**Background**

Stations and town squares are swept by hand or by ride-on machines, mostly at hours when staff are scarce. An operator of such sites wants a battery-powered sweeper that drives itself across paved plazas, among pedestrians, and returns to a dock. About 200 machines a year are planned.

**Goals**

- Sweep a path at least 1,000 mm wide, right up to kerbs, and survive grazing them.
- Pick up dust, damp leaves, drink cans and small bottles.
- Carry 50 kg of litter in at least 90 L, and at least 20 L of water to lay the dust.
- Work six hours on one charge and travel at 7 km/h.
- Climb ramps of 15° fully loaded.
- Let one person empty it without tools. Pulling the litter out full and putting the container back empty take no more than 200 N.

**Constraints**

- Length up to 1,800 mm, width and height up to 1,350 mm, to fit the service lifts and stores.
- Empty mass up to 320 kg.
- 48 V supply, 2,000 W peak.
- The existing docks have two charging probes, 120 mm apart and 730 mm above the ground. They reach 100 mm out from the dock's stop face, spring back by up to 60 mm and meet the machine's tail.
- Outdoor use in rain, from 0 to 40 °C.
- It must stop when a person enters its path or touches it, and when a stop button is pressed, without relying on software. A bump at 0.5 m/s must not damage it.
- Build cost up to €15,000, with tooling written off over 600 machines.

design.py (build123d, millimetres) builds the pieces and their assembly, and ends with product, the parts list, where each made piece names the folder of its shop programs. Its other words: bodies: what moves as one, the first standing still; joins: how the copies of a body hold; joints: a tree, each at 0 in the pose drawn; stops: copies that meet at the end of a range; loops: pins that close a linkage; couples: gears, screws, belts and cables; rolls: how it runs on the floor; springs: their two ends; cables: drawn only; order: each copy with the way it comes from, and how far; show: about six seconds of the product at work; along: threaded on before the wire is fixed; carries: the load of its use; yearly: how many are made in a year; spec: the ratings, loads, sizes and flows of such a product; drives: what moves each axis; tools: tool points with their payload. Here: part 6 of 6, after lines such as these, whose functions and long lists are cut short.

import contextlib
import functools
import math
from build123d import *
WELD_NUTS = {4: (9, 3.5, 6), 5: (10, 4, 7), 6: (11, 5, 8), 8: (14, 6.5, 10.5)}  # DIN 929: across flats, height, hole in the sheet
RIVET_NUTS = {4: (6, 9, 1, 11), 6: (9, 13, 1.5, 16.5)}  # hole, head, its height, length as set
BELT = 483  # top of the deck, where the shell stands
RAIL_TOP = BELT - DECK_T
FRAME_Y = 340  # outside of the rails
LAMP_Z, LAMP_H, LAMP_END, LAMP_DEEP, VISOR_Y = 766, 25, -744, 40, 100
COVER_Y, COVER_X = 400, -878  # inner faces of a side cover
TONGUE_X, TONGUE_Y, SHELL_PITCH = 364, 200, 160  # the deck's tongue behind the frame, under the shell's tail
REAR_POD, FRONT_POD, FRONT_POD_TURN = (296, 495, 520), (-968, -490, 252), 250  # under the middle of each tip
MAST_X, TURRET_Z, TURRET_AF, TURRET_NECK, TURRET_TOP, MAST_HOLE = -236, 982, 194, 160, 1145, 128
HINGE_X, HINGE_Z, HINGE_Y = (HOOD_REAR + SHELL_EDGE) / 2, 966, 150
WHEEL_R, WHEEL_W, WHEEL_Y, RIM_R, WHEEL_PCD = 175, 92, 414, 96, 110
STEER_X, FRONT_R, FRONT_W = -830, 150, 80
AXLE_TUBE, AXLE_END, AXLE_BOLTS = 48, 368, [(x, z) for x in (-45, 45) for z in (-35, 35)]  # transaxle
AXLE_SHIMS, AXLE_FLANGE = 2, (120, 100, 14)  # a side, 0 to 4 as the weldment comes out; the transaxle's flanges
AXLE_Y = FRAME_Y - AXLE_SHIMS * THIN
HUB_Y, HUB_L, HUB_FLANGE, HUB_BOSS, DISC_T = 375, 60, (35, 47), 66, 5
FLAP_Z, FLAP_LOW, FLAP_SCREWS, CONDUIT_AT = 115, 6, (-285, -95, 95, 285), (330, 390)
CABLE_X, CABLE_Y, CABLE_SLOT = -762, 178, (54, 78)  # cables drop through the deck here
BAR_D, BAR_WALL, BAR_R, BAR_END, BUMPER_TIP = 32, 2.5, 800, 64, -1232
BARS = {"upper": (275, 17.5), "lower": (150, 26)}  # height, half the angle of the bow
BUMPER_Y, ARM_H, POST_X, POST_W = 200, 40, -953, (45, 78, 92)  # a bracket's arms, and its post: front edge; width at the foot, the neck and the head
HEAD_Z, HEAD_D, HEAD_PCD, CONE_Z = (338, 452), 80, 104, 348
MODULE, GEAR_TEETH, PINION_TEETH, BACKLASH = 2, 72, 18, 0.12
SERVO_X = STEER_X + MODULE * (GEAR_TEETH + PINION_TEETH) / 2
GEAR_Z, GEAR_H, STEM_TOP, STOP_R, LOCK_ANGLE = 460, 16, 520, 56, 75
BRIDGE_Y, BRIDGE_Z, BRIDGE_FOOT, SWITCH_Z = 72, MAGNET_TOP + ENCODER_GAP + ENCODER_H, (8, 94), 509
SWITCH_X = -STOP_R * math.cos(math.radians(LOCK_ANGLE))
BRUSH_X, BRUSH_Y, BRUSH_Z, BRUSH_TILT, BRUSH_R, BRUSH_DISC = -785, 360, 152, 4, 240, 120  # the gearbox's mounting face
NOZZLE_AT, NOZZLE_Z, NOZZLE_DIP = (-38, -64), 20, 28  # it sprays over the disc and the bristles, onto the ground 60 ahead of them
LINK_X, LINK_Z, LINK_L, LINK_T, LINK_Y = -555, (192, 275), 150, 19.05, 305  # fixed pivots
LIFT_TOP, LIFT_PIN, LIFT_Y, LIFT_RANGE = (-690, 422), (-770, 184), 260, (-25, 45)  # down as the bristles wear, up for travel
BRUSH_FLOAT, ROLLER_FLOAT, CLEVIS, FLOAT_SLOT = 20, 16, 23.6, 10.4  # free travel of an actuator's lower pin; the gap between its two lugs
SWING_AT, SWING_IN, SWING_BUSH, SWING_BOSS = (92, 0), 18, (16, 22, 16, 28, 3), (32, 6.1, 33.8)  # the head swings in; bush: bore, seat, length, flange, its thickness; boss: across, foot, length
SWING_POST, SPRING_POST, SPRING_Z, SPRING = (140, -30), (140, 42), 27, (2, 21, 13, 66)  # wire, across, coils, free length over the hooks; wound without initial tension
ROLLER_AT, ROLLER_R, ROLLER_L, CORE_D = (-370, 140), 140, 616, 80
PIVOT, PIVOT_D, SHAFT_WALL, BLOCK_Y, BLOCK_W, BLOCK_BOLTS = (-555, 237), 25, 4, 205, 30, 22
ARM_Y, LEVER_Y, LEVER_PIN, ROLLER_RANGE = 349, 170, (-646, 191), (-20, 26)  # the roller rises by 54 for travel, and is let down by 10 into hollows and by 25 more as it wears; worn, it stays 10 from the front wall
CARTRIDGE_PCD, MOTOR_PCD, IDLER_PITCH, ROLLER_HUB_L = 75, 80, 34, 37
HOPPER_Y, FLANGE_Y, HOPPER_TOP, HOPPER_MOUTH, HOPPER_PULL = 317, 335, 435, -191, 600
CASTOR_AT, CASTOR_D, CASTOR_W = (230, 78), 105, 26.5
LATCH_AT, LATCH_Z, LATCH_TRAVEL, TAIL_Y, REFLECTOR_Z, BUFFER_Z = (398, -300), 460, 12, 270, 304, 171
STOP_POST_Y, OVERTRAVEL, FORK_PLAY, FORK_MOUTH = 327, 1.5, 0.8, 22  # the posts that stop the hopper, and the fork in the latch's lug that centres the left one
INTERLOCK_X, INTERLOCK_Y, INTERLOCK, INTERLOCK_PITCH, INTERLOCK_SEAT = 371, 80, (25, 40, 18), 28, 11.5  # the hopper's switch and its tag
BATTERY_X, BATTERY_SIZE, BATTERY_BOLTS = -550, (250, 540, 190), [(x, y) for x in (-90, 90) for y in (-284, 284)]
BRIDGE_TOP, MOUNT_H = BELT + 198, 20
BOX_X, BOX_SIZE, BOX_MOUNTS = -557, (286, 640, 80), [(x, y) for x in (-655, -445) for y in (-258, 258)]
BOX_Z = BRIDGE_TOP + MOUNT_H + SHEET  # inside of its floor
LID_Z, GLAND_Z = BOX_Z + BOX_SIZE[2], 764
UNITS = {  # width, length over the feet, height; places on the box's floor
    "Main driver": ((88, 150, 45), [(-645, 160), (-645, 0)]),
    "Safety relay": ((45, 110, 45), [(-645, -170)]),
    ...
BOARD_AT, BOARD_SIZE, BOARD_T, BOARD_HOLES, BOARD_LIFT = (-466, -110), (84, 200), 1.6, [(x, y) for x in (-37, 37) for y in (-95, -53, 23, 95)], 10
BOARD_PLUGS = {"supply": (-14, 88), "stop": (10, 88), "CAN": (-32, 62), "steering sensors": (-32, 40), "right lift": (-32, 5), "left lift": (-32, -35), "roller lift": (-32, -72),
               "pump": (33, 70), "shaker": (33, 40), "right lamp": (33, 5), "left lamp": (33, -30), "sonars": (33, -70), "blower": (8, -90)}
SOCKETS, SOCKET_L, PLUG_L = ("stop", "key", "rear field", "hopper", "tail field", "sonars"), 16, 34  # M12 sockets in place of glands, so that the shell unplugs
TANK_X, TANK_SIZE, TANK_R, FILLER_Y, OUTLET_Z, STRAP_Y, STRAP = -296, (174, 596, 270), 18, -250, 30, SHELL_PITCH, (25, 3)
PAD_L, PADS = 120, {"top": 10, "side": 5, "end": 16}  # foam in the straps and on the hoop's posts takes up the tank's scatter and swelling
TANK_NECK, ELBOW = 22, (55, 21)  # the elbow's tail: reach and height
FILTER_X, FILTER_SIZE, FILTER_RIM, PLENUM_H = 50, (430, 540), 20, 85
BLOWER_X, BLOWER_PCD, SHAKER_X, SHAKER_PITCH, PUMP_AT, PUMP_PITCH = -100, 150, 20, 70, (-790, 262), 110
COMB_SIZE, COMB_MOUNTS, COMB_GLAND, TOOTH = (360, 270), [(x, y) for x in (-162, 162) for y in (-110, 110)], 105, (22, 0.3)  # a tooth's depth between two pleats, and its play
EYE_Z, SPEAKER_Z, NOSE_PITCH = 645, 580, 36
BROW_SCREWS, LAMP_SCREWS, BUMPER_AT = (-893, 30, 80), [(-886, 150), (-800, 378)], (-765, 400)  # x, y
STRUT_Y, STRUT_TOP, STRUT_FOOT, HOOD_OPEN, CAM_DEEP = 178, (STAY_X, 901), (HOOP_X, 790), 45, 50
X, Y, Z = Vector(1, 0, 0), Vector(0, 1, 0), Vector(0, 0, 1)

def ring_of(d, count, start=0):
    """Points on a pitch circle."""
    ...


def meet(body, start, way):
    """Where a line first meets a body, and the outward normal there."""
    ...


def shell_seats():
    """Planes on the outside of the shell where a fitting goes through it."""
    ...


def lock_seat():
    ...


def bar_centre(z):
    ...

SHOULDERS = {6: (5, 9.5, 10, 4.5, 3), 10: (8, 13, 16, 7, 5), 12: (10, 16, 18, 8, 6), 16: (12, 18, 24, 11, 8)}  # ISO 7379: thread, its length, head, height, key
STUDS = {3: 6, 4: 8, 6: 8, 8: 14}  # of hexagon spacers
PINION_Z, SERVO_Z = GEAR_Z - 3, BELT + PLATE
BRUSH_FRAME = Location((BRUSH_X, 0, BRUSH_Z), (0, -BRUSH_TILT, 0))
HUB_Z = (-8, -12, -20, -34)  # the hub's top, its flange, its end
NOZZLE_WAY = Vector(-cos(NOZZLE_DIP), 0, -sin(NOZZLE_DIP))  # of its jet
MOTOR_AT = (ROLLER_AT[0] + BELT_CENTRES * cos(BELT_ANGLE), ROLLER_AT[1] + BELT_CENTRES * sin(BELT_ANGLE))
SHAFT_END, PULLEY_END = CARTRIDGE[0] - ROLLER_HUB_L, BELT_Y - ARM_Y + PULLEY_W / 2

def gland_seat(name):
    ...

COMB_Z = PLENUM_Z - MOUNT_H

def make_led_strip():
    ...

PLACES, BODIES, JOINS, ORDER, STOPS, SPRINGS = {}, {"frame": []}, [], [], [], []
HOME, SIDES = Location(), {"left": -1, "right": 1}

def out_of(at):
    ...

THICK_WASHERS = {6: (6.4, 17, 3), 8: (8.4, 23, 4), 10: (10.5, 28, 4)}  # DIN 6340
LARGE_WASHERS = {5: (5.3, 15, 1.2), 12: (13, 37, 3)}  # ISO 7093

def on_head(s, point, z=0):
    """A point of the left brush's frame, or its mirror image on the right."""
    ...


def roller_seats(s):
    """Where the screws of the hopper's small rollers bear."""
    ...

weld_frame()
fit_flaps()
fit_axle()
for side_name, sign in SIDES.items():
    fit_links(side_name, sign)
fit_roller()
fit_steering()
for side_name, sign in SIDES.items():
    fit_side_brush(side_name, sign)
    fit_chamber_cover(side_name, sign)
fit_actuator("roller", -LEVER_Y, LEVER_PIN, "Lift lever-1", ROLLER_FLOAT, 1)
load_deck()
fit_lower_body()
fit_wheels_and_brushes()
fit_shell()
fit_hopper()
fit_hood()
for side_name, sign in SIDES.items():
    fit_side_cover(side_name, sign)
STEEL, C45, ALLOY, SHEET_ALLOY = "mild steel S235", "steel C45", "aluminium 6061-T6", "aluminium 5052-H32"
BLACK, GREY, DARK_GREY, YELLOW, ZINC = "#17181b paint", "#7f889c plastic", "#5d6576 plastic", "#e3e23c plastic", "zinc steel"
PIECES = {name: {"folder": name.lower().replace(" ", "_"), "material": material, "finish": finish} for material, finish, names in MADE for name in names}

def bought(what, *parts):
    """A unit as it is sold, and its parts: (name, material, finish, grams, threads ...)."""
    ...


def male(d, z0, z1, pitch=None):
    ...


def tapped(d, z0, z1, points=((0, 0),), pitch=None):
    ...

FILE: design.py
def fastener(name):
    """The entry of a standard screw, nut, washer or spacer, from its name."""
    kind, size = name.rsplit(" ", 1)
    standard = {"Screw": "ISO4762", "Button screw": "ISO7380", "Axle bolt": "ISO4017", "Nut": "ISO10511", "Thin nut": "ISO4035", "Clinch nut": "CLINCH", "Washer": "ISO7089", "Insert": "INSERT"}.get(kind)
    if standard:
        PIECES[name] = {"bought": f"{standard} {size}"}
        return
    d, length = (list(map(int, size.lstrip("M").split("x"))) + [0])[:2]
    if kind == "Bolt":
        bought(f"hex flange bolt M{d} x {length}, class 8.8, zinc plated, DIN 6921, with locking patch", (name, "steel, class 8.8", ZINC, round(d * d * (length + 3.4 * d) * 0.0062, 1), male(d, 0, -length)))
    elif kind == "Flanged screw":
        bought(f"flanged button head screw M{d} x {length}, ISO 7380-2, 10.9, with locking patch", (name, "alloy steel 10.9", ZINC, round(d * d * (length + 1.6 * d) * 0.0062, 1), male(d, 0, -length)))
    elif kind == "Forming screw":
        bought(f"thread-forming screw for plastics {d} x {length}, pan head, flat tip", (name, "steel", ZINC, 0.7, male(d, 0, -length, -1.35)))
    elif kind == "Weld nut":
        across, high, _ = WELD_NUTS[d]
        bought(f"hexagon weld nut M{d}, DIN 929, bare steel", (name, STEEL, BLACK, round(across ** 2 * high * 0.005, 1), tapped(d, -0.7, high)))
    elif kind == "Rivet nut":
        deep = RIVET_NUTS[d][3]
        bought(f"blind rivet nut M{d}, flat head, grip 3 to 5.5", (name, "steel", ZINC, round(deep ** 3 / 1100, 1), tapped(d, d + 1 - deep, -deep)))
    elif kind == "Thick washer":
        bore, outside, t = THICK_WASHERS[d]
        bought(f"hardened clamping washer DIN 6340, {bore} x {outside} x {t}", (name, "hardened steel", "blackened steel", round(outside ** 2 * t * 0.0053, 1)))
    elif kind == "Shoulder screw":
        thread, deep = SHOULDERS[d][:2]
        bought(f"shoulder screw {d} x {length}, M{thread}, ISO 7379, 12.9, with locking patch", (name, "alloy steel 12.9", "blackened steel", round(d * d * (length + 2.1 * d) * 0.0062, 1), male(thread, 0, -deep)))
    elif kind == "Large washer":
        _, outside, t = LARGE_WASHERS[d]
        bought(f"large or penny washer ISO7093 M{d}, {outside} x {t}, zinc steel", (name, "steel", ZINC, round(outside ** 2 * t * 0.0054, 1)))
    elif kind in ("Spacer", "Pillar"):
        stud = STUDS[d] * (kind == "Spacer")
        bought(f"hexagon standoff M{d} x {length}" + (f" + {stud}, male-female" if stud else ", female"),
               (name, "steel", ZINC, round(d * d * length * 0.017, 1), tapped(d, length, length - min(3 * d, length - 3)), male(d, 0, -stud) if stud else tapped(d, 0, 3 * d)))
    elif kind == "Gland":
        bought(f"cable gland M{d} x 1.5, IP68", (name, "PA6", "black plastic", d / 2, male(d, 0, -8, 1.5)))


DARK, PLASTIC, RUBBER_BLACK = "#2b2d31 paint", "black plastic", "black rubber"
axle_threads = [{"male": False, "d": 10, "pitch": 1.5, "from": [x, s * AXLE_Y, z], "to": [x, s * (AXLE_Y - AXLE_FLANGE[2]), z]} for x, z in AXLE_BOLTS for s in (-1, 1)]
bought("transaxle 48 V 800 W, brushless motor with encoder, spring brake and hand release, 25:1 gearbox and differential", ("Transaxle", "aluminium and steel", DARK, 22600, axle_threads), ("Half shaft", "steel", "steel", 590, male(16, HUB_L - 1, HUB_L + 26)))
bought("solid rubber wheel 350 x 92 on a steel rim, 6 bolts on PCD 110", ("Rear tyre", "rubber", "#1b1d22 rubber", 4900), ("Rear rim", "steel", BLACK, 2400))
bought("solid rubber wheel 300 x 80 with ball bearings, bore 20", ("Front tyre", "rubber", "#1b1d22 rubber", 3300), ("Front rim", "aluminium", DARK, 1500), ("Front sleeve", "steel", "steel", 290))
bought("taper roller bearing 30206, 30 x 62 x 17.25", ("Taper cup", "bearing steel 100Cr6", "ground steel", 76), ("Taper cone", "bearing steel 100Cr6", "ground steel", 154))
bought("radial shaft seal 40 x 62 x 7 with its lip outside, NBR", ("Shaft seal", "rubber NBR", RUBBER_BLACK, 18))
bought("flanged wrapped plain bush 45 x 50 x 16, steel-backed with a PTFE lining, ISO 3547", ("Pilot bush", "steel", "steel", 58))
bought("parallel key DIN6885 A 8 x 7 x 20, steel C45", ("Key 8x7x20", C45, "steel", 8))
bought("parallel key DIN6885 A 6 x 6 x 25, steel C45", ("Key 6x6x25", C45, "steel", 7))
bought("hardened dowel pin 10 m6 x 60, steel, ISO 8734", ("Stop pin", "hardened steel", "ground steel", 37))
PIECES["Sensor nut"] = {"bought": "ISO4035 M8x1"}
bought("sealed ball bearing 6204-2RS C3, 20 x 47 x 14", ("Bearing outer", "bearing steel 100Cr6", "ground steel", 66), ("Bearing inner", "bearing steel 100Cr6", "ground steel", 44))
bought("diametric magnet 8 x 3 for a shaft encoder", ("Encoder magnet", "neodymium", "nickel", 1))
bought("servo motor 48 V 200 W with encoder and 20:1 planetary gearbox, 60 frame", ("Servo", "aluminium and steel", DARK, 2200),
       ("Servo shaft", "steel", "steel", 90, tapped(5, PINION_Z + 0.5 - SERVO_Z, PINION_Z + 15.5 - SERVO_Z)))
bought("absolute magnetic encoder 12 V, 14 bit, CAN, 36 mm", ("Encoder", "aluminium", "aluminium", 60, tapped(4, 0, -9, [(0, -13), (0, 13)])))
bought("inductive proximity sensor M8 x 1, 12 V, range 4 mm", ("Proximity sensor", "brass", "nickel", 15, male(8, 22, -14, 1)))
bought("brushless gear motor 48 V 90 W, 25:1 gearbox, 90 frame", ("Brush motor", "aluminium and steel", DARK, 3100), ("Brush shaft", "steel", "steel", 105, tapped(6, HUB_Z[3] + 0.5, HUB_Z[3] + 18.5)))
bought("side brush 480, three bolts on PCD 60", ("Brush disc", "PP", "#565d68 plastic", 550), ("Bristles", "PP", "#1f2733 plastic", 900))
bought("flat-fan spray nozzle with anti-drip valve and hose tail 8, on a holder with an M10 stud", ("Nozzle", "brass", "chrome", 60, male(10, 0, -15)))
bought("linear actuator 24 V 500 N, stroke 100, 15 mm/s, self-locking, with potentiometer and end switches", ("Actuator", "aluminium and steel", DARK, 890), ("Actuator rod", "stainless steel", "steel", 200))
bought("sintered bronze bush 12 x 16 x 16", ("Link bush", "sintered bronze", "bronze", 9))
bought("sintered bronze flanged bush 16 x 22 x 16", ("Swing bush", "sintered bronze", "bronze", 24))
bought("brushless motor 48 V 800 W, 3000 rpm, with Hall sensors", ("Roller motor", "aluminium and steel", DARK, 5400, tapped(6, 0, 12, ring_of(MOTOR_PCD, 4, 45))), ("Motor shaft", "steel", "steel", 110, tapped(5, 0.5 - PULLEY_END, 15.5 - PULLEY_END)))
bought("timing pulley HTD 5M, 20 teeth, 15 mm belt, bore 14, keyway", ("Motor pulley", "steel", "steel", 90))
bought("timing pulley HTD 5M, 90 teeth, 15 mm belt, bore 20, keyway", ("Roller pulley", "aluminium", "aluminium", 580))
bought("timing belt round-tooth 5 mm, 15 wide, endless, 825 long, 165 teeth", ("Belt", "rubber", RUBBER_BLACK, 50))
bought("roller brush 280 x 616, core bore 80 with two lugs", ("Roller", "PP", "#23262c plastic", 4800))
bought("star knob 32 with long neck and M6 x 16 stud", ("Door knob", "PA6", PLASTIC, 24, male(6, 0, -16)))
bought("flanged compression limiter for M6, 9 x 4", ("Limiter", "steel", ZINC, 4))
bought("blind rivet nut M6, small head, grip 3 to 5.5", ("Flush nut M6", "steel", ZINC, 4, tapped(6, 7 - RIVET_NUTS[6][3], -RIVET_NUTS[6][3])))
bought("rubber grommet for a 14 mm hole, 14 x 10, 4 mm panel", ("Grommet", "rubber", RUBBER_BLACK, 1))
bought("rubber grommet for a 12 mm hole, 12 x 8, 4 mm panel", ("Cover grommet", "rubber", RUBBER_BLACK, 1))
bought("square weld nut M8, DIN 928, bare steel", ("Square weld nut M8", STEEL, BLACK, 7.5, tapped(8, 0, WELD_NUTS[8][1])))
bought("blank number plate 220 x 76, aluminium 1 mm", ("Number plate", "aluminium", "#e3e23c paint", 45))
bought("oblong rubber grommet for a 54 x 78 slot in a 5 mm plate", ("Slot grommet", "rubber EPDM", RUBBER_BLACK, 10))
bought("rubber-metal vibration damper, 40 Shore, 20 across and 20 high, M6 stud and M6 insert", ("Buffer", "steel and rubber", RUBBER_BLACK, 20, tapped(6, 0, 8), male(6, MOUNT_H, MOUNT_H + 18)))
bought("ribbed rubber end plug for tube dia. 32 x 2.5", ("Tube plug", "rubber EPDM", RUBBER_BLACK, 7))
bought("pressure-sensitive safety edge 24 V, four-wire, of skinned foam 100 deep and 50 high, with a saddle for tube 32, 615 long", ("Upper edge", "foam", RUBBER_BLACK, 700))
bought("pressure-sensitive safety edge 24 V, four-wire, of skinned foam 100 deep and 50 high, with a saddle for tube 32, 855 long", ("Lower edge", "foam", RUBBER_BLACK, 960))
bought("coded magnetic safety switch 24 V, two channels, range 10 mm", ("Hopper switch", "PBT", "yellow plastic", 30))
bought("coded magnet for a safety switch", ("Hopper tag", "PBT", "yellow plastic", 25))
bought("red tail reflector 90 x 56, self-adhesive", ("Tail reflector", "acrylic", "#a3243c plastic", 40))
bought("index plunger M16x1.5, pin 8, travel 12, without rest position", ("Plunger body", "steel", ZINC, 35, male(16, 0, -26, 1.5)), ("Plunger pin", "steel", PLASTIC, 35))
bought("LiFePO4 battery pack 48 V (16 cells, 51.2 V) 90 Ah with BMS protection, thermistors, fuse, isolator and key input", ("Battery", "cells in a steel case", "#27467a paint", 38000))
bought("diaphragm pump 24 V 30 W, 2 L/min, with two outlet tails", ("Pump", "PP and steel", PLASTIC, 650))
bought("brushless motor driver 48 V 60 A peak, CAN, with two-channel safe torque off", ("Main driver", "aluminium", "aluminium", 800))
bought("servo driver 48 V 15 A peak, CAN, with two-channel safe torque off", ("Small driver", "aluminium", DARK, 230))
bought("safety relay 24 V with eight two-channel inputs, instant and delayed two-channel outputs, a feedback input and a monitored reset", ("Safety relay", "PA6", "yellow plastic", 220))
bought("fuse block 58 V, 80 A main fuse and two banks of blade fuses, two and six", ("Fuse block", "PA6", PLASTIC, 260))
bought("contactor 48 V 100 A, 24 V coil, with precharge and a mirror contact", ("Contactor", "PA6", "grey plastic", 350))
bought("DC-DC converter 48 V to 24 V 15 A", ("Converter 24 V", "aluminium", "aluminium", 330))
bought("DC-DC converter 48 V to 12 V 15 A", ("Converter 12 V", "aluminium", "aluminium", 330))
bought("fanless navigation computer 12 V 45 W, IP67, with inertial unit, CAN and camera inputs", ("Computer", "aluminium", DARK, 1900))
bought("mobile router 12 V 8 W, IP67, with Ethernet switch and satellite receiver", ("Router", "aluminium", "grey paint", 380))
bought("vented push-in filler cap 36", ("Tank cap", "rubber EPDM", RUBBER_BLACK, 25))
bought("push-in filler neck 45 with hose tail 32", ("Filler neck", "rubber EPDM", RUBBER_BLACK, 35))
bought("push-in tank elbow 45 with hose tail 32", ("Tank elbow", "rubber EPDM", RUBBER_BLACK, 50))
for pad_name, pad_t in PADS.items():
    bought(f"self-adhesive foam pad {PAD_L} x {STRAP[0]} x {pad_t}, EPDM", (f"{pad_name.capitalize()} pad", "foam", RUBBER_BLACK, pad_t / 2))
bought("push-in tank outlet 14 with hose tail 10", ("Tank outlet", "rubber EPDM", RUBBER_BLACK, 4))
bought("pleated polyester panel filter 430 x 540 x 100 as fitted, 3 m2, with a gasket on each face", ("Filter", "polyester", "#e8e2cf plastic", 2800))
bought("centrifugal blower fan 48 V 150 W with built-in driver, speed input and tacho output", ("Blower", "PA6 and steel", PLASTIC, 2400, tapped(6, 0, 12, ring_of(BLOWER_PCD, 4, 45))))
bought("flange-mounted vibration motor 24 V 30 W", ("Shaker", "aluminium and steel", "#c9772a paint", 700, tapped(6, 0, 12, [(0, k * SHAKER_PITCH) for k in (-0.5, 0.5)])))
bought("blind-zone lidar sensor 12 V 5 W", ("Blind-zone sensor", "aluminium", PLASTIC, 220, tapped(4, 0, 9, [(k * NOSE_PITCH, 0) for k in (-0.5, 0.5)])))
bought("loudspeaker 8 ohm 10 W, sealed", ("Loudspeaker", "ABS", PLASTIC, 150, tapped(4, 0, 9, [(k * NOSE_PITCH, 0) for k in (-0.5, 0.5)])))
bought("stereo camera 12 V 3 W", ("Brow camera", "aluminium", PLASTIC, 80, tapped(4, 0, 8, [(0, s * BROW_SCREWS[1]) for s in (-1, 1)])))
bought("laser scanner sensor 12 V 2 W with a two-channel protective-field output", ("Scanner", "PC", PLASTIC, 130))
bought("3D safety sensor 24 V 5 W, 180 x 180 degrees, range 4 m, with switched fields and a two-channel protective-field output, M16 stem", ("Tail sensor", "aluminium and PC", PLASTIC, 240, male(16, 0, -20, 1.5)))
bought("fisheye camera 12 V 1 W, M16 stem", ("Camera", "aluminium", "#10141f plastic", 30, male(16, 0, -20, 1.5)))
bought("ultrasonic sensor 12 V, M16 stem", ("Sonar", "PBT", "#3a3f4a plastic", 15, male(16, 0, -20, 1.5)))
bought("twin ultrasonic sensor 12 V, M16 stem", ("Twin sonar", "ABS", "#aeb4bf plastic", 60, male(16, 0, -20, 1.5)))
bought("charging contact terminal 60 V 30 A, insulated M16 stem", ("Charging contact", "copper", "copper", 80, male(16, 0, -20, 1.5)))
bought("lock nut M16 x 1.5, 19 across flats", ("Panel nut M16", "brass", "nickel", 4, tapped(16, 0, 4, pitch=1.5)))
bought("lock nut M20 x 1.5, 24 across flats", ("Panel nut M20", "brass", "nickel", 6, tapped(20, 0, 4, pitch=1.5)))
bought("breather vent plug M20 x 1.5, IP68", ("Vent plug", "PA6", PLASTIC, 6, male(20, 0, -8, 1.5)))
bought("panel socket M12, eight poles, on an M16 x 1.5 stem, IP67", ("Panel socket", "brass", "nickel", 20, male(16, 0, -10, 1.5), tapped(12, SOCKET_L, SOCKET_L - 10, pitch=1)))
bought("keyed cable plug M12, eight poles, IP67", ("Cable plug", "PA6", PLASTIC, 15, male(12, 0, -8, 1)))
bought("key switch off - on - reset, which springs back from reset, for a 22 mm hole in a 5 mm wall", ("Key body", "PA6", PLASTIC, 14, male(22, 0, -15, 1.5)), ("Key barrel", "zinc", "chrome", 20),
       ("Key nut", "PA6", "grey plastic", 4, tapped(22, 0, 6, pitch=1.5)), ("Key contacts", "PA6", "grey plastic", 28))
bought("emergency stop switch with 40 mm mushroom and two NC contacts, for a 22 mm hole in a 5 mm wall", ("Stop body", "PA6", PLASTIC, 14, male(22, 0, -15, 1.5)), ("Stop head", "PA6", "red plastic", 14),
       ("Stop nut", "PA6", "grey plastic", 4, tapped(22, 0, 6, pitch=1.5)), ("Stop contacts", "PA6", "grey plastic", 28))
bought("push-on edge seal with a foam bulb, ring for a 128 mm hole in a 4 mm wall", ("Turret gasket", "foam", RUBBER_BLACK, 30))
bought("LED strip 24 V 5 W, self-adhesive", ("LED strip", "silicone", "white plastic", 18))
bought("self-adhesive foam strip 10 x 8, EPDM", ("Hood seal", "foam", RUBBER_BLACK, 10))
bought("self-adhesive rubber foot 16 x 6", ("Hood bumper", "rubber", RUBBER_BLACK, 1))
bought("16-line lidar sensor 12 V 10 W, Ethernet", ("Lidar", "aluminium", "#d9dde2 paint", 750), ("Lidar window", "PC", "#07090c plastic", 60))
bought("cranked strap hinge 60 x 130, stainless", ("Hood leaf", "stainless steel 304", "#3c4048 paint", 200), ("Fixed leaf", "stainless steel 304", "#3c4048 paint", 100))
bought("gas spring 6/15 with eyes, 100 N", ("Strut tube", "steel", BLACK, 70), ("Strut rod", "steel", "chrome", 35))
bought("cam lock 19, long barrel", ("Lock housing", "zinc", "chrome", 35, male(19, 0, -32, 1)), ("Lock plug", "zinc", "chrome", 45, tapped(5, -CAM_DEEP - 2.7, 9.3 - CAM_DEEP)),
       ("Lock nut", "steel", ZINC, 4, tapped(19, 0, 4, pitch=1)), ("Lock cam", "steel", ZINC, 14))
for piece_name in PLACES.keys() - PIECES.keys():
    fastener(piece_name)
PIECES = {name: PIECES[name] for name in PLACES}
PIECES["Belt"]["flexible"] = True


# ================================================================ Joints
JOINTS, LOOPS, DRIVES = [], [], []


def joint(name, kind, parent, child, at, axis, **words):
    JOINTS.append({"name": name, "type": kind, "on": parent, "moves": child, "at": list(at), "axis": list(axis), **words})


def drive(name, fixed, moving, rated, peak, speed, **words):
    DRIVES.append({"joint": name, "by": [fixed, moving], "rated": rated, "peak": peak, "speed": speed, **words})


def lift(name, number, y, pin, carrier, way, stroke, travel):
    """An actuator swings on its top pin, and its rod closes the loop on a pin that floats in the carrier. way: 1 if it pushes to lift, -1 if it pulls."""
    top, low = (Vector(x, y, z) for x, z in (LIFT_TOP, pin))
    joint(f"{name} actuator pivot", "hinge", "frame", f"{name} actuator", top, Y)
    joint(f"{name} lift", "slide", f"{name} actuator", f"{name} rod", top, (low - top).normalized() * way, range=list(stroke), after={f"{name} float.slide": 0})  # off the ground, the weight holds the slot's end on the pin
    # At work a side brush's actuator lets out until the pin stands in the middle of its slot, and the ground moves the brush.
    # The roller stays on its pin, which is its down stop: the controller trims it by the roller's current, and the whole slot is left for riding up.
    joint(f"{name} float", "turn-slide", carrier, f"{name} pin", low, (top - low).normalized() * way, about=list(Y), range={"slide": [0, travel], "turn": [-180, 180]}, holds_by="load")
    LOOPS.append({"between": [f"{name} rod", f"{name} pin"], "at": list(low), "axis": list(Y)})
    drive(f"{name} lift", f"Actuator-{number}", f"Actuator rod-{number}", 500, 750, 15, brake=True)


def list_joints():
    joint("steering", "hinge", "frame", "fork", (STEER_X, 0, CONE_Z), Z, range=[-LOCK_ANGLE, LOCK_ANGLE])
    joint("steering pinion", "hinge", "frame", "pinion", (SERVO_X, 0, SERVO_Z), Z)
    joint("front wheel", "hinge", "fork", "front wheel", (STEER_X, 0, FRONT_R), -Y)
    drive("steering", "Servo-1", "Servo shaft-1", 43, 110, 60)
    joint("roller swing", "hinge", "frame", "swing frame", (PIVOT[0], 0, PIVOT[1]), -Y)
    joint("roller", "hinge", "swing frame", "roller", (ROLLER_AT[0], ARM_Y - 15, ROLLER_AT[1]), Y)
    joint("roller motor", "hinge", "swing frame", "roller rotor", (MOTOR_AT[0], ARM_Y - 10, MOTOR_AT[1]), Y)
    drive("roller", "Roller motor-1", "Motor shaft-1", 11, 25, 4000)
    lift("roller", 3, 10 - LEVER_Y, LEVER_PIN, "swing frame", 1, ROLLER_RANGE, ROLLER_FLOAT)
    joint("hopper latch", "slide", "frame", "latch", (*LATCH_AT, LATCH_Z), Z, range=[0, LATCH_TRAVEL], holds_by=["Plunger body-1", "Plunger pin-1"])
    joint("hopper", "slide", "frame", "hopper", (0, 0, HOPPER_TOP), X, range=[-OVERTRAVEL, HOPPER_PULL], comes_out=True, after={"hopper latch": LATCH_TRAVEL})  # drawn level: it rolls down the runners onto its castors
    joint("hood", "hinge", "frame", "hood", (HINGE_X, 0, HINGE_Z), Y, range=[0, HOOD_OPEN], after={"hood lock": 90}, holds_by=["Strut tube-1", "Strut rod-1"])
    joint("hood lock", "hinge", "hood", "lock", lock_seat().origin, -lock_seat().z_dir, range=[0, 90], holds_by=["Lock housing-1", "Lock plug-1"])
    stop, key = (shell_seats()[kind][0] for kind in ("stop", "key"))
    joint("key", "hinge", "frame", "key", key.origin, -key.z_dir, range=[-45, 45], holds_by=["Key body-1", "Key barrel-1"])
    joint("stop button", "slide", "frame", "stop button", stop.origin, -stop.z_dir, range=[0, 5], holds_by=["Stop body-1", "Stop head-1"])
    for n, (name, s) in enumerate(SIDES.items(), 1):
        joint(f"{name} wheel", "hinge", "frame", f"{name} wheel", (0, s * FRAME_Y, WHEEL_R), -Y)
        drive(f"{name} wheel", "Transaxle-1", f"Half shaft-{n}", 29, 85, 727, brake=True, **{"with": "right wheel" if s < 0 else "left wheel"})  # one brake on the motor holds both
        y, (low, high), front = s * (LINK_Y - 10), LINK_Z, LINK_X - LINK_L
        joint(f"{name} lower link", "hinge", "frame", f"{name} lower link", (LINK_X, y, low), Y)
        joint(f"{name} upper link", "hinge", "frame", f"{name} upper link", (LINK_X, y, high), Y)
        joint(f"{name} carrier", "hinge", f"{name} lower link", f"{name} carrier", (front, y, low), Y)
        LOOPS.append({"between": [f"{name} upper link", f"{name} carrier"], "at": [front, y, high], "axis": list(Y)})
        lift(name, n, s * (LIFT_Y - 10), LIFT_PIN, f"{name} carrier", -1, LIFT_RANGE, BRUSH_FLOAT)
        joint(f"{name} swing", "hinge", f"{name} carrier", f"{name} head", on_head(s, SWING_AT, SPRING_Z), out_of(BRUSH_FRAME) * s, range=[0, SWING_IN])
        joint(f"{name} brush", "hinge", f"{name} head", f"{name} brush", (BRUSH_X, s * BRUSH_Y, BRUSH_Z), out_of(BRUSH_FRAME) * s)
        drive(f"{name} brush", f"Brush motor-{n}", f"Brush shaft-{n}", 6, 12, 720)
        joint(f"{name} castor", "hinge", "hopper", f"{name} castor", (CASTOR_AT[0], s * (HOPPER_Y + 16), CASTOR_AT[1]), Y)
        for which, seat in roller_seats(s).items():
            joint(f"{name} {which} roller", "hinge", "hopper", f"{name} {which} roller", seat + Y * s * 5, Y)
        top, foot = (Vector(x, s * (STRUT_Y + 5), z) for x, z in (STRUT_TOP, STRUT_FOOT))
        joint(f"{name} strut pivot", "hinge", "frame", f"{name} strut rod", foot, Y)
        joint(f"{name} strut", "slide", f"{name} strut rod", f"{name} strut", foot, (top - foot).normalized())
        LOOPS.append({"between": [f"{name} strut", "hood"], "at": list(top), "axis": list(Y)})


list_joints()


# ================================================================ Cables and hoses
CABLES = []


def cable(d, *route, finish="black rubber"):
    """Straight runs with round corners. A body's name in the route carries the points that follow it."""
    body, stops = "frame", []
    for item in route:
        if isinstance(item, str):
            body = item
        else:
            stops.append((body, Vector(item)))
    legs = [b[1] - a[1] for a, b in zip(stops, stops[1:])]
    ways, through = [leg.normalized() for leg in legs], []
    for k, (body, at) in enumerate(stops):
        if 0 < k < len(legs):
            reach = min(3.6 * d * math.tan(math.radians(ways[k - 1].get_angle(ways[k]) / 2)) + 4, *(legs[n].length * (0.95 if n in (0, len(legs) - 1) else 0.49) for n in (k - 1, k)))
            marks = [(at - ways[k - 1] * reach, ways[k - 1]), (at + ways[k] * reach, ways[k])]
        else:
            marks = [(at, ways[min(k, len(ways) - 1)])]
        through += [[body, [round(v, 1) for v in p], [round(v, 3) for v in way]] for p, way in marks]
    CABLES.append({"d": d, "finish": finish, "through": through})


def terminal(name, k=0, d=6, du=0, dv=0):
    """Where a cable lies on top of a unit in the control box."""
    size, places = UNITS[name]
    return Vector(places[k][0] + du, places[k][1] + dv, BOX_Z + size[2] + d / 2)


def leave_box(gland, start, outside=40):
    """From a terminal, over the other units and out through a gland."""
    seat = gland_seat(gland)
    inside = seat.origin - seat.z_dir * 42
    toward = Vector(inside.X - start.X, inside.Y - start.Y, 0)
    rise = [Vector(start.X, start.Y, GLAND_Z) + toward.normalized() * 35] if toward.length > 95 else []
    return [start, *rise, inside, seat.origin + seat.z_dir * (22 + outside)]


def link(d, a, b, finish="black rubber"):
    """From one terminal in the control box to another, over the units between them."""
    way = Vector(b.X - a.X, b.Y - a.Y, 0)
    over = [p + way.normalized() * k for p, k in ((a, 4 * d), (b, -4 * d))] if way.length > 16 * d else [(a + b) / 2]
    cable(d, a, *[(p.X, p.Y, GLAND_Z - 2) for p in over], b, finish=finish)


def from_plug(name):
    """The start of a cable that is plugged into the box's rear wall."""
    return [gland_seat(name).origin + X * (SOCKET_L + PLUG_L + k) for k in (0, 40)]

def plug(name):
    """A socket on the controller board."""
    return Vector(*BOARD_AT, BOX_Z + BOARD_LIFT + BOARD_T + 2) + Vector(BOARD_PLUGS[name])


def stem_end(seat, deep=20, straight=45):
    return [seat.origin - seat.z_dir * (deep + straight), seat.origin - seat.z_dir * deep]


ELBOW_TAIL = Vector(TANK_X + ELBOW[0], FILLER_Y, BELT + TANK_SIZE[2] + TANK_NECK + ELBOW[1])


def list_cables():
    seats, (y, z), red, yellow, hose = shell_seats(), CONDUIT_AT, "#d2501e rubber", "yellow rubber", "white plastic"
    front, rear, level = -630, -490, LID_Z + 30  # the computer's two plug panels
    relay = lambda k, d=4, du=0: terminal("Safety relay", 0, d, du, 10 * k)
    # Supply
    cable(14, terminal("Fuse block", 0, 14, 0, -10), (BOX_X, 282, GLAND_Z), (BOX_X, 391, GLAND_Z), (BATTERY_X, 391, BELT + 137), (BATTERY_X, 290, BELT + 137), finish=red)
    for seat, high in zip(seats["contacts"], (565, 581)):
        cable(6, *stem_end(seat)[::-1], (300, 200, 690), (250, 362, high), (BATTERY_X + 70, 362, high), (BATTERY_X + 70, 290, high), finish=red)
    # From the main fuse through both contactors in turn, and back to the switched bank
    link(14, terminal("Fuse block", 0, 14, -15, -10), terminal("Contactor", 0, 14, -15, 10), red)
    link(14, terminal("Contactor", 0, 14, -15, -10), terminal("Contactor", 1, 14, -15, -10), red)
    link(14, terminal("Contactor", 1, 14, 15, -10), terminal("Fuse block", 0, 14, 15, -25), red)
    for name, d in (("Main driver", 12), ("Small driver", 8), ("Converter 24 V", 7), ("Converter 12 V", 7)):
        for k in range(len(UNITS[name][1])):
            link(d, terminal("Fuse block", 0, d, *{"Main driver": (-22, 25 * k), "Small driver": (8 * k - 8, -36)}.get(name, (22, 10))), terminal(name, k, d), red)
    link(7, terminal("Converter 24 V", 0, 7, -18), plug("supply"), red)
    link(7, terminal("Converter 24 V", 0, 7, 0, -25), relay(4, 7), red)
    link(7, relay(3, 7), plug("stop"), red)
    # CAN, from the board through all five drivers to the computer
    bus = [plug("CAN")] + [terminal(name, k, 4, -18, -20) for name, k in (("Small driver", 2), ("Small driver", 1), ("Small driver", 0), ("Main driver", 0), ("Main driver", 1))]
    for a, b in zip(bus, bus[1:]):
        link(4, a, b)
    cable(5, *leave_box("data", bus[-1] + Z / 2, 25), (-367, -65, level), (rear, -65, level))
    # Drives
    cable(12, *leave_box("traction", terminal("Main driver", 0, 12, 35, 45), 44), (CABLE_X - 4, 198, 425), (-640, 198, 425), (-530, y, 425), (-420, y, z + 2.2), (-156, y, z + 2.2), (-156, y, 290), (-125, y, WHEEL_R), (-125, 280, WHEEL_R), finish=red)
    cable(10, *leave_box("roller", terminal("Main driver", 1, 10, 25, 50)), (CABLE_X, 165, 400), (-650, 70, 385), "swing frame", (MOTOR_AT[0], 70, MOTOR_AT[1]), (MOTOR_AT[0], ARM_Y - 190, MOTOR_AT[1]), finish=red)
    cable(8, *leave_box("steering", terminal("Small driver", 1, 8), 32), (SERVO_X - 8, 10, SERVO_Z + 185))
    cable(6, *leave_box("roller lift", plug("roller lift"), 28), (CABLE_X + 14, -160, 470), "roller actuator", (CABLE_X + 14, -160, 380), (-706, -160, 386))
    for n, (name, s) in enumerate(SIDES.items()):
        cable(7, *leave_box(f"{name} brush", terminal("Small driver", 2 - 2 * n, 7), 50), (CABLE_X - 12, s * 165, 520), (CABLE_X - 12, s * 165, 415), (-825, s * 205, 350),
              f"{name} head", (-866, s * 290, 296), (-824.5, s * 331, 298), finish="grey rubber")
        cable(6, *leave_box(f"{name} lift", plug(f"{name} lift"), 28), (CABLE_X + 6, s * 182, 520), (CABLE_X + 6, s * 182, 450), f"{name} actuator", (-729, s * 185, 400), (-729, s * 228, 400))
        led = meet(make_led_strip(), (LAMP_END + 50, -292, 0), (-1, 0, 0))[0]
        cable(4, *leave_box(f"{name} lamp", plug(f"{name} lamp"), 20), (-785, s * 292, LAMP_Z + 12), (led.X, s * 292, LAMP_Z + 12))
        cable(4, *leave_box("steering sensors", plug("steering sensors")), (-805, -60, 690), (STEER_X + SWITCH_X, s * 140, 590), (STEER_X + SWITCH_X, s * 140, SWITCH_Z), (STEER_X + SWITCH_X, s * (BRIDGE_Y + 30), SWITCH_Z))
        cable(4, *stem_end(seats["cameras"][n])[::-1], (-260, s * 60, 845), (-400, s * 55, level), (rear, s * 55, level))
        cable(4, *from_plug("sonars"), (-170, -110, GLAND_Z), (-130, s * 230, GLAND_Z), (130, s * 300, GLAND_Z), *stem_end(seats["sonars"][n]))
        tail = [on_head(s, (NOZZLE_AT[0] - NOZZLE_WAY.X * k, NOZZLE_AT[1]), NOZZLE_Z - NOZZLE_WAY.Z * k) for k in (95, 32)]
        from_pump = [(-782, 227, 523), (-820, 227, 523), (-820, 150, 548), (-800, 60, 575), (-800, -110, 575), (CABLE_X - 8, -203, 545)] if s < 0 else [(-764, 220, 523), (-764, 178, 523)]
        cable(8, *from_pump, (CABLE_X - 2, s * (190 - 13 * s), 428), (-690, s * 205, 360), (-642, s * 215, 375), (-650, s * 315, 360), f"{name} head", on_head(s, (75, -35), 135), *tail, finish=hose)
    cable(10, (TANK_X + 50, TANK_SIZE[1] / 2 + 20, BELT + OUTLET_Z), (TANK_X + 50, 375, BELT + OUTLET_Z), (-764, 375, 523), (-764, 304, 523), finish=hose)
    cable(38, ELBOW_TAIL, ELBOW_TAIL + X * 150, *stem_end(seats["filler"][0], 50, 130))
    cable(6, *leave_box("pump", plug("pump"), 50), (-815, 130, 640), (-815, PUMP_AT[1], 610), (-815, PUMP_AT[1], BELT + 53))
    cable(7, *leave_box("blower", terminal("Fuse block", 0, 7, 10, -20)), (-200, 110, 785), (FILTER_X + BLOWER_X - 37, 31, 785))
    cable(4, *leave_box("blower speed", plug("blower")), (-200, 75, 785), (FILTER_X + BLOWER_X - 44, 19, 785))
    cable(6, *leave_box("shaker", plug("shaker")), (-200, 40, GLAND_Z), (-100, 110, GLAND_Z), (110, 90, GLAND_Z), (FILTER_X + COMB_GLAND, 0, 755), (FILTER_X + COMB_GLAND, 0, COMB_Z - 45), (FILTER_X + SHAKER_X + 27, 0, COMB_Z - 45))
    # Stop circuit
    for k in range(len(UNITS["Contactor"][1])):  # coil and mirror contact
        link(5, relay(2 + k, 5, 14), terminal("Contactor", k, 5, 0, -22), yellow)
    torque_off = [relay(-2, 4, 14)] + [terminal(name, k, 4, 18, 20) for name, k in (("Small driver", 2), ("Small driver", 1), ("Small driver", 0), ("Main driver", 1), ("Main driver", 0))]
    for a, b in zip(torque_off, torque_off[1:]):
        link(4, a, b, yellow)
    cable(4, *leave_box("brake", relay(3, 4, -14), 50), (CABLE_X - 10, 150, 720), (CABLE_X + 6, 198, 560), (CABLE_X + 6, 198, 416), (-640, 198, 416), (-530, y, 416), (-420, y, z - 6.1), (-167, y, z - 6.1), (-167, y, 290),
          (-150, y, WHEEL_R), (-150, 280, WHEEL_R), finish=yellow)
    for k, name in enumerate(SOCKETS):
        cable(5, *leave_box(name, plug(name) if name == "sonars" else relay(1 - k, 5))[:-1], gland_seat(name).origin - X * 10, finish=yellow)
    cable(6, *from_plug("stop"), (150, 230, GLAND_Z), *stem_end(seats["stop"][0], 47), finish=yellow)
    cable(5, *from_plug("key"), (-250, 285, GLAND_Z), (150, 250, 800), *stem_end(seats["key"][0], 47), finish=yellow)
    cable(4, *stem_end(seats["key"][0], 47)[::-1], (250, 280, 740), (230, 362, 597), (BATTERY_X + 85, 362, 597), (BATTERY_X + 85, 290, 585))
    cable(4, *from_plug("hopper"), (-200, 5, 790), (-120, 80, 835), (250, INTERLOCK_Y, 790), (TONGUE_X - 40, INTERLOCK_Y, 640), (TONGUE_X, INTERLOCK_Y, 540), (TONGUE_X, INTERLOCK_Y, RAIL_TOP), finish=yellow)
    for high, _ in BARS.values():
        y, top = 3.5 - BUMPER_Y, high + BAR_D / 2 + 2.5
        tip = bar_centre(0).X - math.sqrt((BAR_R + 1) ** 2 - y ** 2)  # the back of the edge, just above the bar
        cable(4, *leave_box("edges", relay(-3, 4, 12), 35), (CABLE_X, -200, 520), (CABLE_X, -195, 420), (-850, -180, 340), (POST_X + 25, y + 4, max(top, 220)), (POST_X + 10, y, top), (tip, y, top), finish=yellow)
    from_front = [Vector(FRONT_POD) - Z, Vector(FRONT_POD) + Z * 28, (-945, -420, 305), (-980, -362, 345), (-1005, -315, 400), (-1005, -270, 400), (-870, -270, 400), (-825, -235, 385), (-800, -185, 400), (CABLE_X - 18, -185, 440)]
    from_rear = [Vector(REAR_POD) - Z, Vector(REAR_POD) + Z * 28, (296, 400, 575), (296, 345, 690)]
    cable(4, *from_front, (CABLE_X - 18, -185, 620), *leave_box("front field", relay(-4), 55)[::-1], finish=yellow)
    cable(4, *from_rear, (150, 205, 780), *from_plug("rear field")[::-1], finish=yellow)
    cable(5, *from_plug("tail field"), (150, -170, 780), (290, -40, 700), *stem_end(seats["tail"][0]), finish=yellow)
    # Sensors
    cable(4, *leave_box("steering sensors", plug("steering sensors")), (-805, -60, 690), (STEER_X, 0, BRIDGE_Z + 48), (STEER_X, 0, BRIDGE_Z))
    cable(4, *from_plug("sonars"), (-170, -110, GLAND_Z), (-100, -215, GLAND_Z), (200, -340, 720), *stem_end(seats["flank"][0]))
    cable(7, *leave_box("computer", terminal("Converter 12 V", 0, 7), 30), (-362, -30, level + 12), (rear, -30, level + 12))
    cable(6, (-560, 83, level - 8), (-560, 137, level - 8))
    cable(7, (rear, 0, level + 12), (MAST_X, 0, level + 12), (MAST_X, 0, TURRET_TOP))
    cable(4, *stem_end(seats["cameras"][2])[::-1], (-180, 30, 845), (-400, 30, level), (rear, 30, level))
    cable(4, (BROW_SCREWS[0] + 13, 0, LAMP_Z + 8), (-765, 0, LAMP_Z + 8), (-720, 0, level), (front, 0, level))
    for high, v in ((EYE_Z, -25), (SPEAKER_Z, -45)):
        cable(5, (COVER_X, 0, high), (-815, 0, high), (-782, v, high + 35), (-778, v, level), (front, v, level))
    cable(5, *from_front, (CABLE_X - 18, -185, level), (-690, -85, level), (front, -85, level))
    cable(5, *from_rear, (150, 150, 835), (-200, 75, 845), (-400, 75, level), (rear, 75, level))


list_cables()

product = {
    "name": "Driverless plaza sweeper",
    "yearly": 200,
    "pieces": PIECES,
    "bodies": BODIES,
    "joins": JOINS,
    "joints": JOINTS,
    "loops": LOOPS,
    "couples": [
        {"follows": "steering pinion", "drive": "steering", "ratio": -GEAR_TEETH / PINION_TEETH, "between": ["Pinion-1", "Steering gear-1"]},
        {"follows": "roller motor", "drive": "roller", "between": ["Motor pulley-1", "Roller pulley-1"], "belt": "Belt-1"},
    ],
    "springs": SPRINGS,
    "stops": STOPS + [{"joint": "hopper", "at": -OVERTRAVEL, "between": ["Stop post-1", "Rail-1"]},
                      {"joint": "hood", "at": 0, "between": ["Hood-1", "Hood bumper-1"]}, {"joint": "hood", "at": HOOD_OPEN, "between": ["Strut tube-1", "Strut rod-1"]}],
    "rolls": {"along": [-1, 0, 0], "wheels": [["left wheel", "Rear tyre-1"], ["right wheel", "Rear tyre-2"], ["front wheel", "Front tyre-1"]]},
    "drives": DRIVES,
    "tools": [{"on": "Hopper floor-1", "at": [250, 0, 250], "payload_kg": 50}],
    "carries": [{"on": ["Hopper floor-1"], "newtons": 500}],
    # 48 V: battery, 80 A main fuse, 10 mm2; 42 A with all drives at their rating. On a steep climb, which would take 75 A at full speed, the controller board slows the machine down to keep within 2,000 W. It is safe extra-low voltage, so nothing is earthed.
    #   A shift takes about 605 W (traction 160, roller 200, side brushes 70, blower 90, computer and sensors 85): 6 h are 79 % of the pack's 4.6 kWh.
    #   The key switches the pack on and off through its BMS. The tail contacts charge it through the BMS, which keeps them dead until the dock answers.
    #   Switched bank, behind two contactors in series, a fuse and a cable each: traction driver (40 A, 6 mm2; transaxle with its Hall sensors and encoder; gland "traction"), roller driver (40 A, 6 mm2; "roller"),
    #   three servo drivers (15 A, 2.5 mm2; "steering", "left brush", "right brush") and the blower (7.5 A, 1.5 mm2; "blower"). Live bank: the two converters (10 A, 1.5 mm2).
    # 24 V, 15 A: controller board and safety relay, and from the relay both contactor coils, the brake and the tail sensor. The board's three bridges feed the actuators ("left lift", "right lift", "roller lift"), and its fused switches the
    #   pump, the shaker and the two lamps. It sets the blower's speed ("blower speed"), and stops it while the shaker runs. It reads the stop circuit, the encoder and the two proximity sensors
    #   at full lock ("steering sensors"), and the sonars ("sonars").
    # 12 V, 15 A: computer ("computer"), and from it the router, the lidar, the blind-zone sensor, two scanners, four cameras and the loudspeaker.
    # CAN: one line from the board through the five drivers to the computer ("data").
    # Stop: the safety relay opens on the button ("stop"), either edge of the bumper ("edges"), either scanner's protective field ("front field", "rear field"), the tail sensor's ("tail field")
    #   and the hopper's switch ("hopper"). At once, and without software, it takes the torque off all five drivers (two channels, from driver to driver), drops the board's bridges, pump and shaker,
    #   and cuts both poles of the spring brake, which has a lead of its own ("brake"). Both contactors open 0.1 s later, off load; the lamps and the computer stay on.
    #   Their mirror contacts go back to the relay, which doesn't close again if one has stuck. After the button, an edge or the hopper, it closes only when the key is turned to reset ("key").
    #   The tail sensor's field covers the machine's whole width, from the ground at the buffers upward; only at creep speed, on the last stretch into the dock, is it cut back round the dock's contacts.
    # Each cable is drawn as one strand: it has all its cores, and ends in a plug or a terminal
    "cables": CABLES,
    "order": ORDER,
    "show": [
        {"move": {"left lift": LIFT_RANGE[1], "right lift": LIFT_RANGE[1], "roller lift": ROLLER_RANGE[1], **{f"{name} float.slide": 0 for name in (*SIDES, "roller")}}, "seconds": 1},
        {"move": {"roll": 250}, "seconds": 0.8},
        {"move": {"left lift": 0, "right lift": 0, "roller lift": 0, "left brush": 360, "right brush": 360, "roller": 720}, "seconds": 1},
        {"move": {"roll": 900, "left brush": 1440, "right brush": 1440, "roller": 3600}, "seconds": 1.8, "steady": True},
        {"move": {"steering": 50, "left brush": 1980, "right brush": 1980, "roller": 5040}, "seconds": 0.9, "steady": True},
        {"move": {"steering": -40, "left brush": 2880, "right brush": 2880, "roller": 7200}, "seconds": 1.5, "steady": True},
    ],
    "spec": {"size": [1710, 1200, 1220], "grams": 320000, "volts": 48, "watts": 2000, "run_hours": 6,  # the watts are the peak
             "flows": [{"of": "water", "bar": 0.03, "in": list(ELBOW_TAIL - X * 4), "out": [TANK_X + 50, TANK_SIZE[1] / 2 + 16, BELT + OUTLET_Z], "bore": 6}]},
}
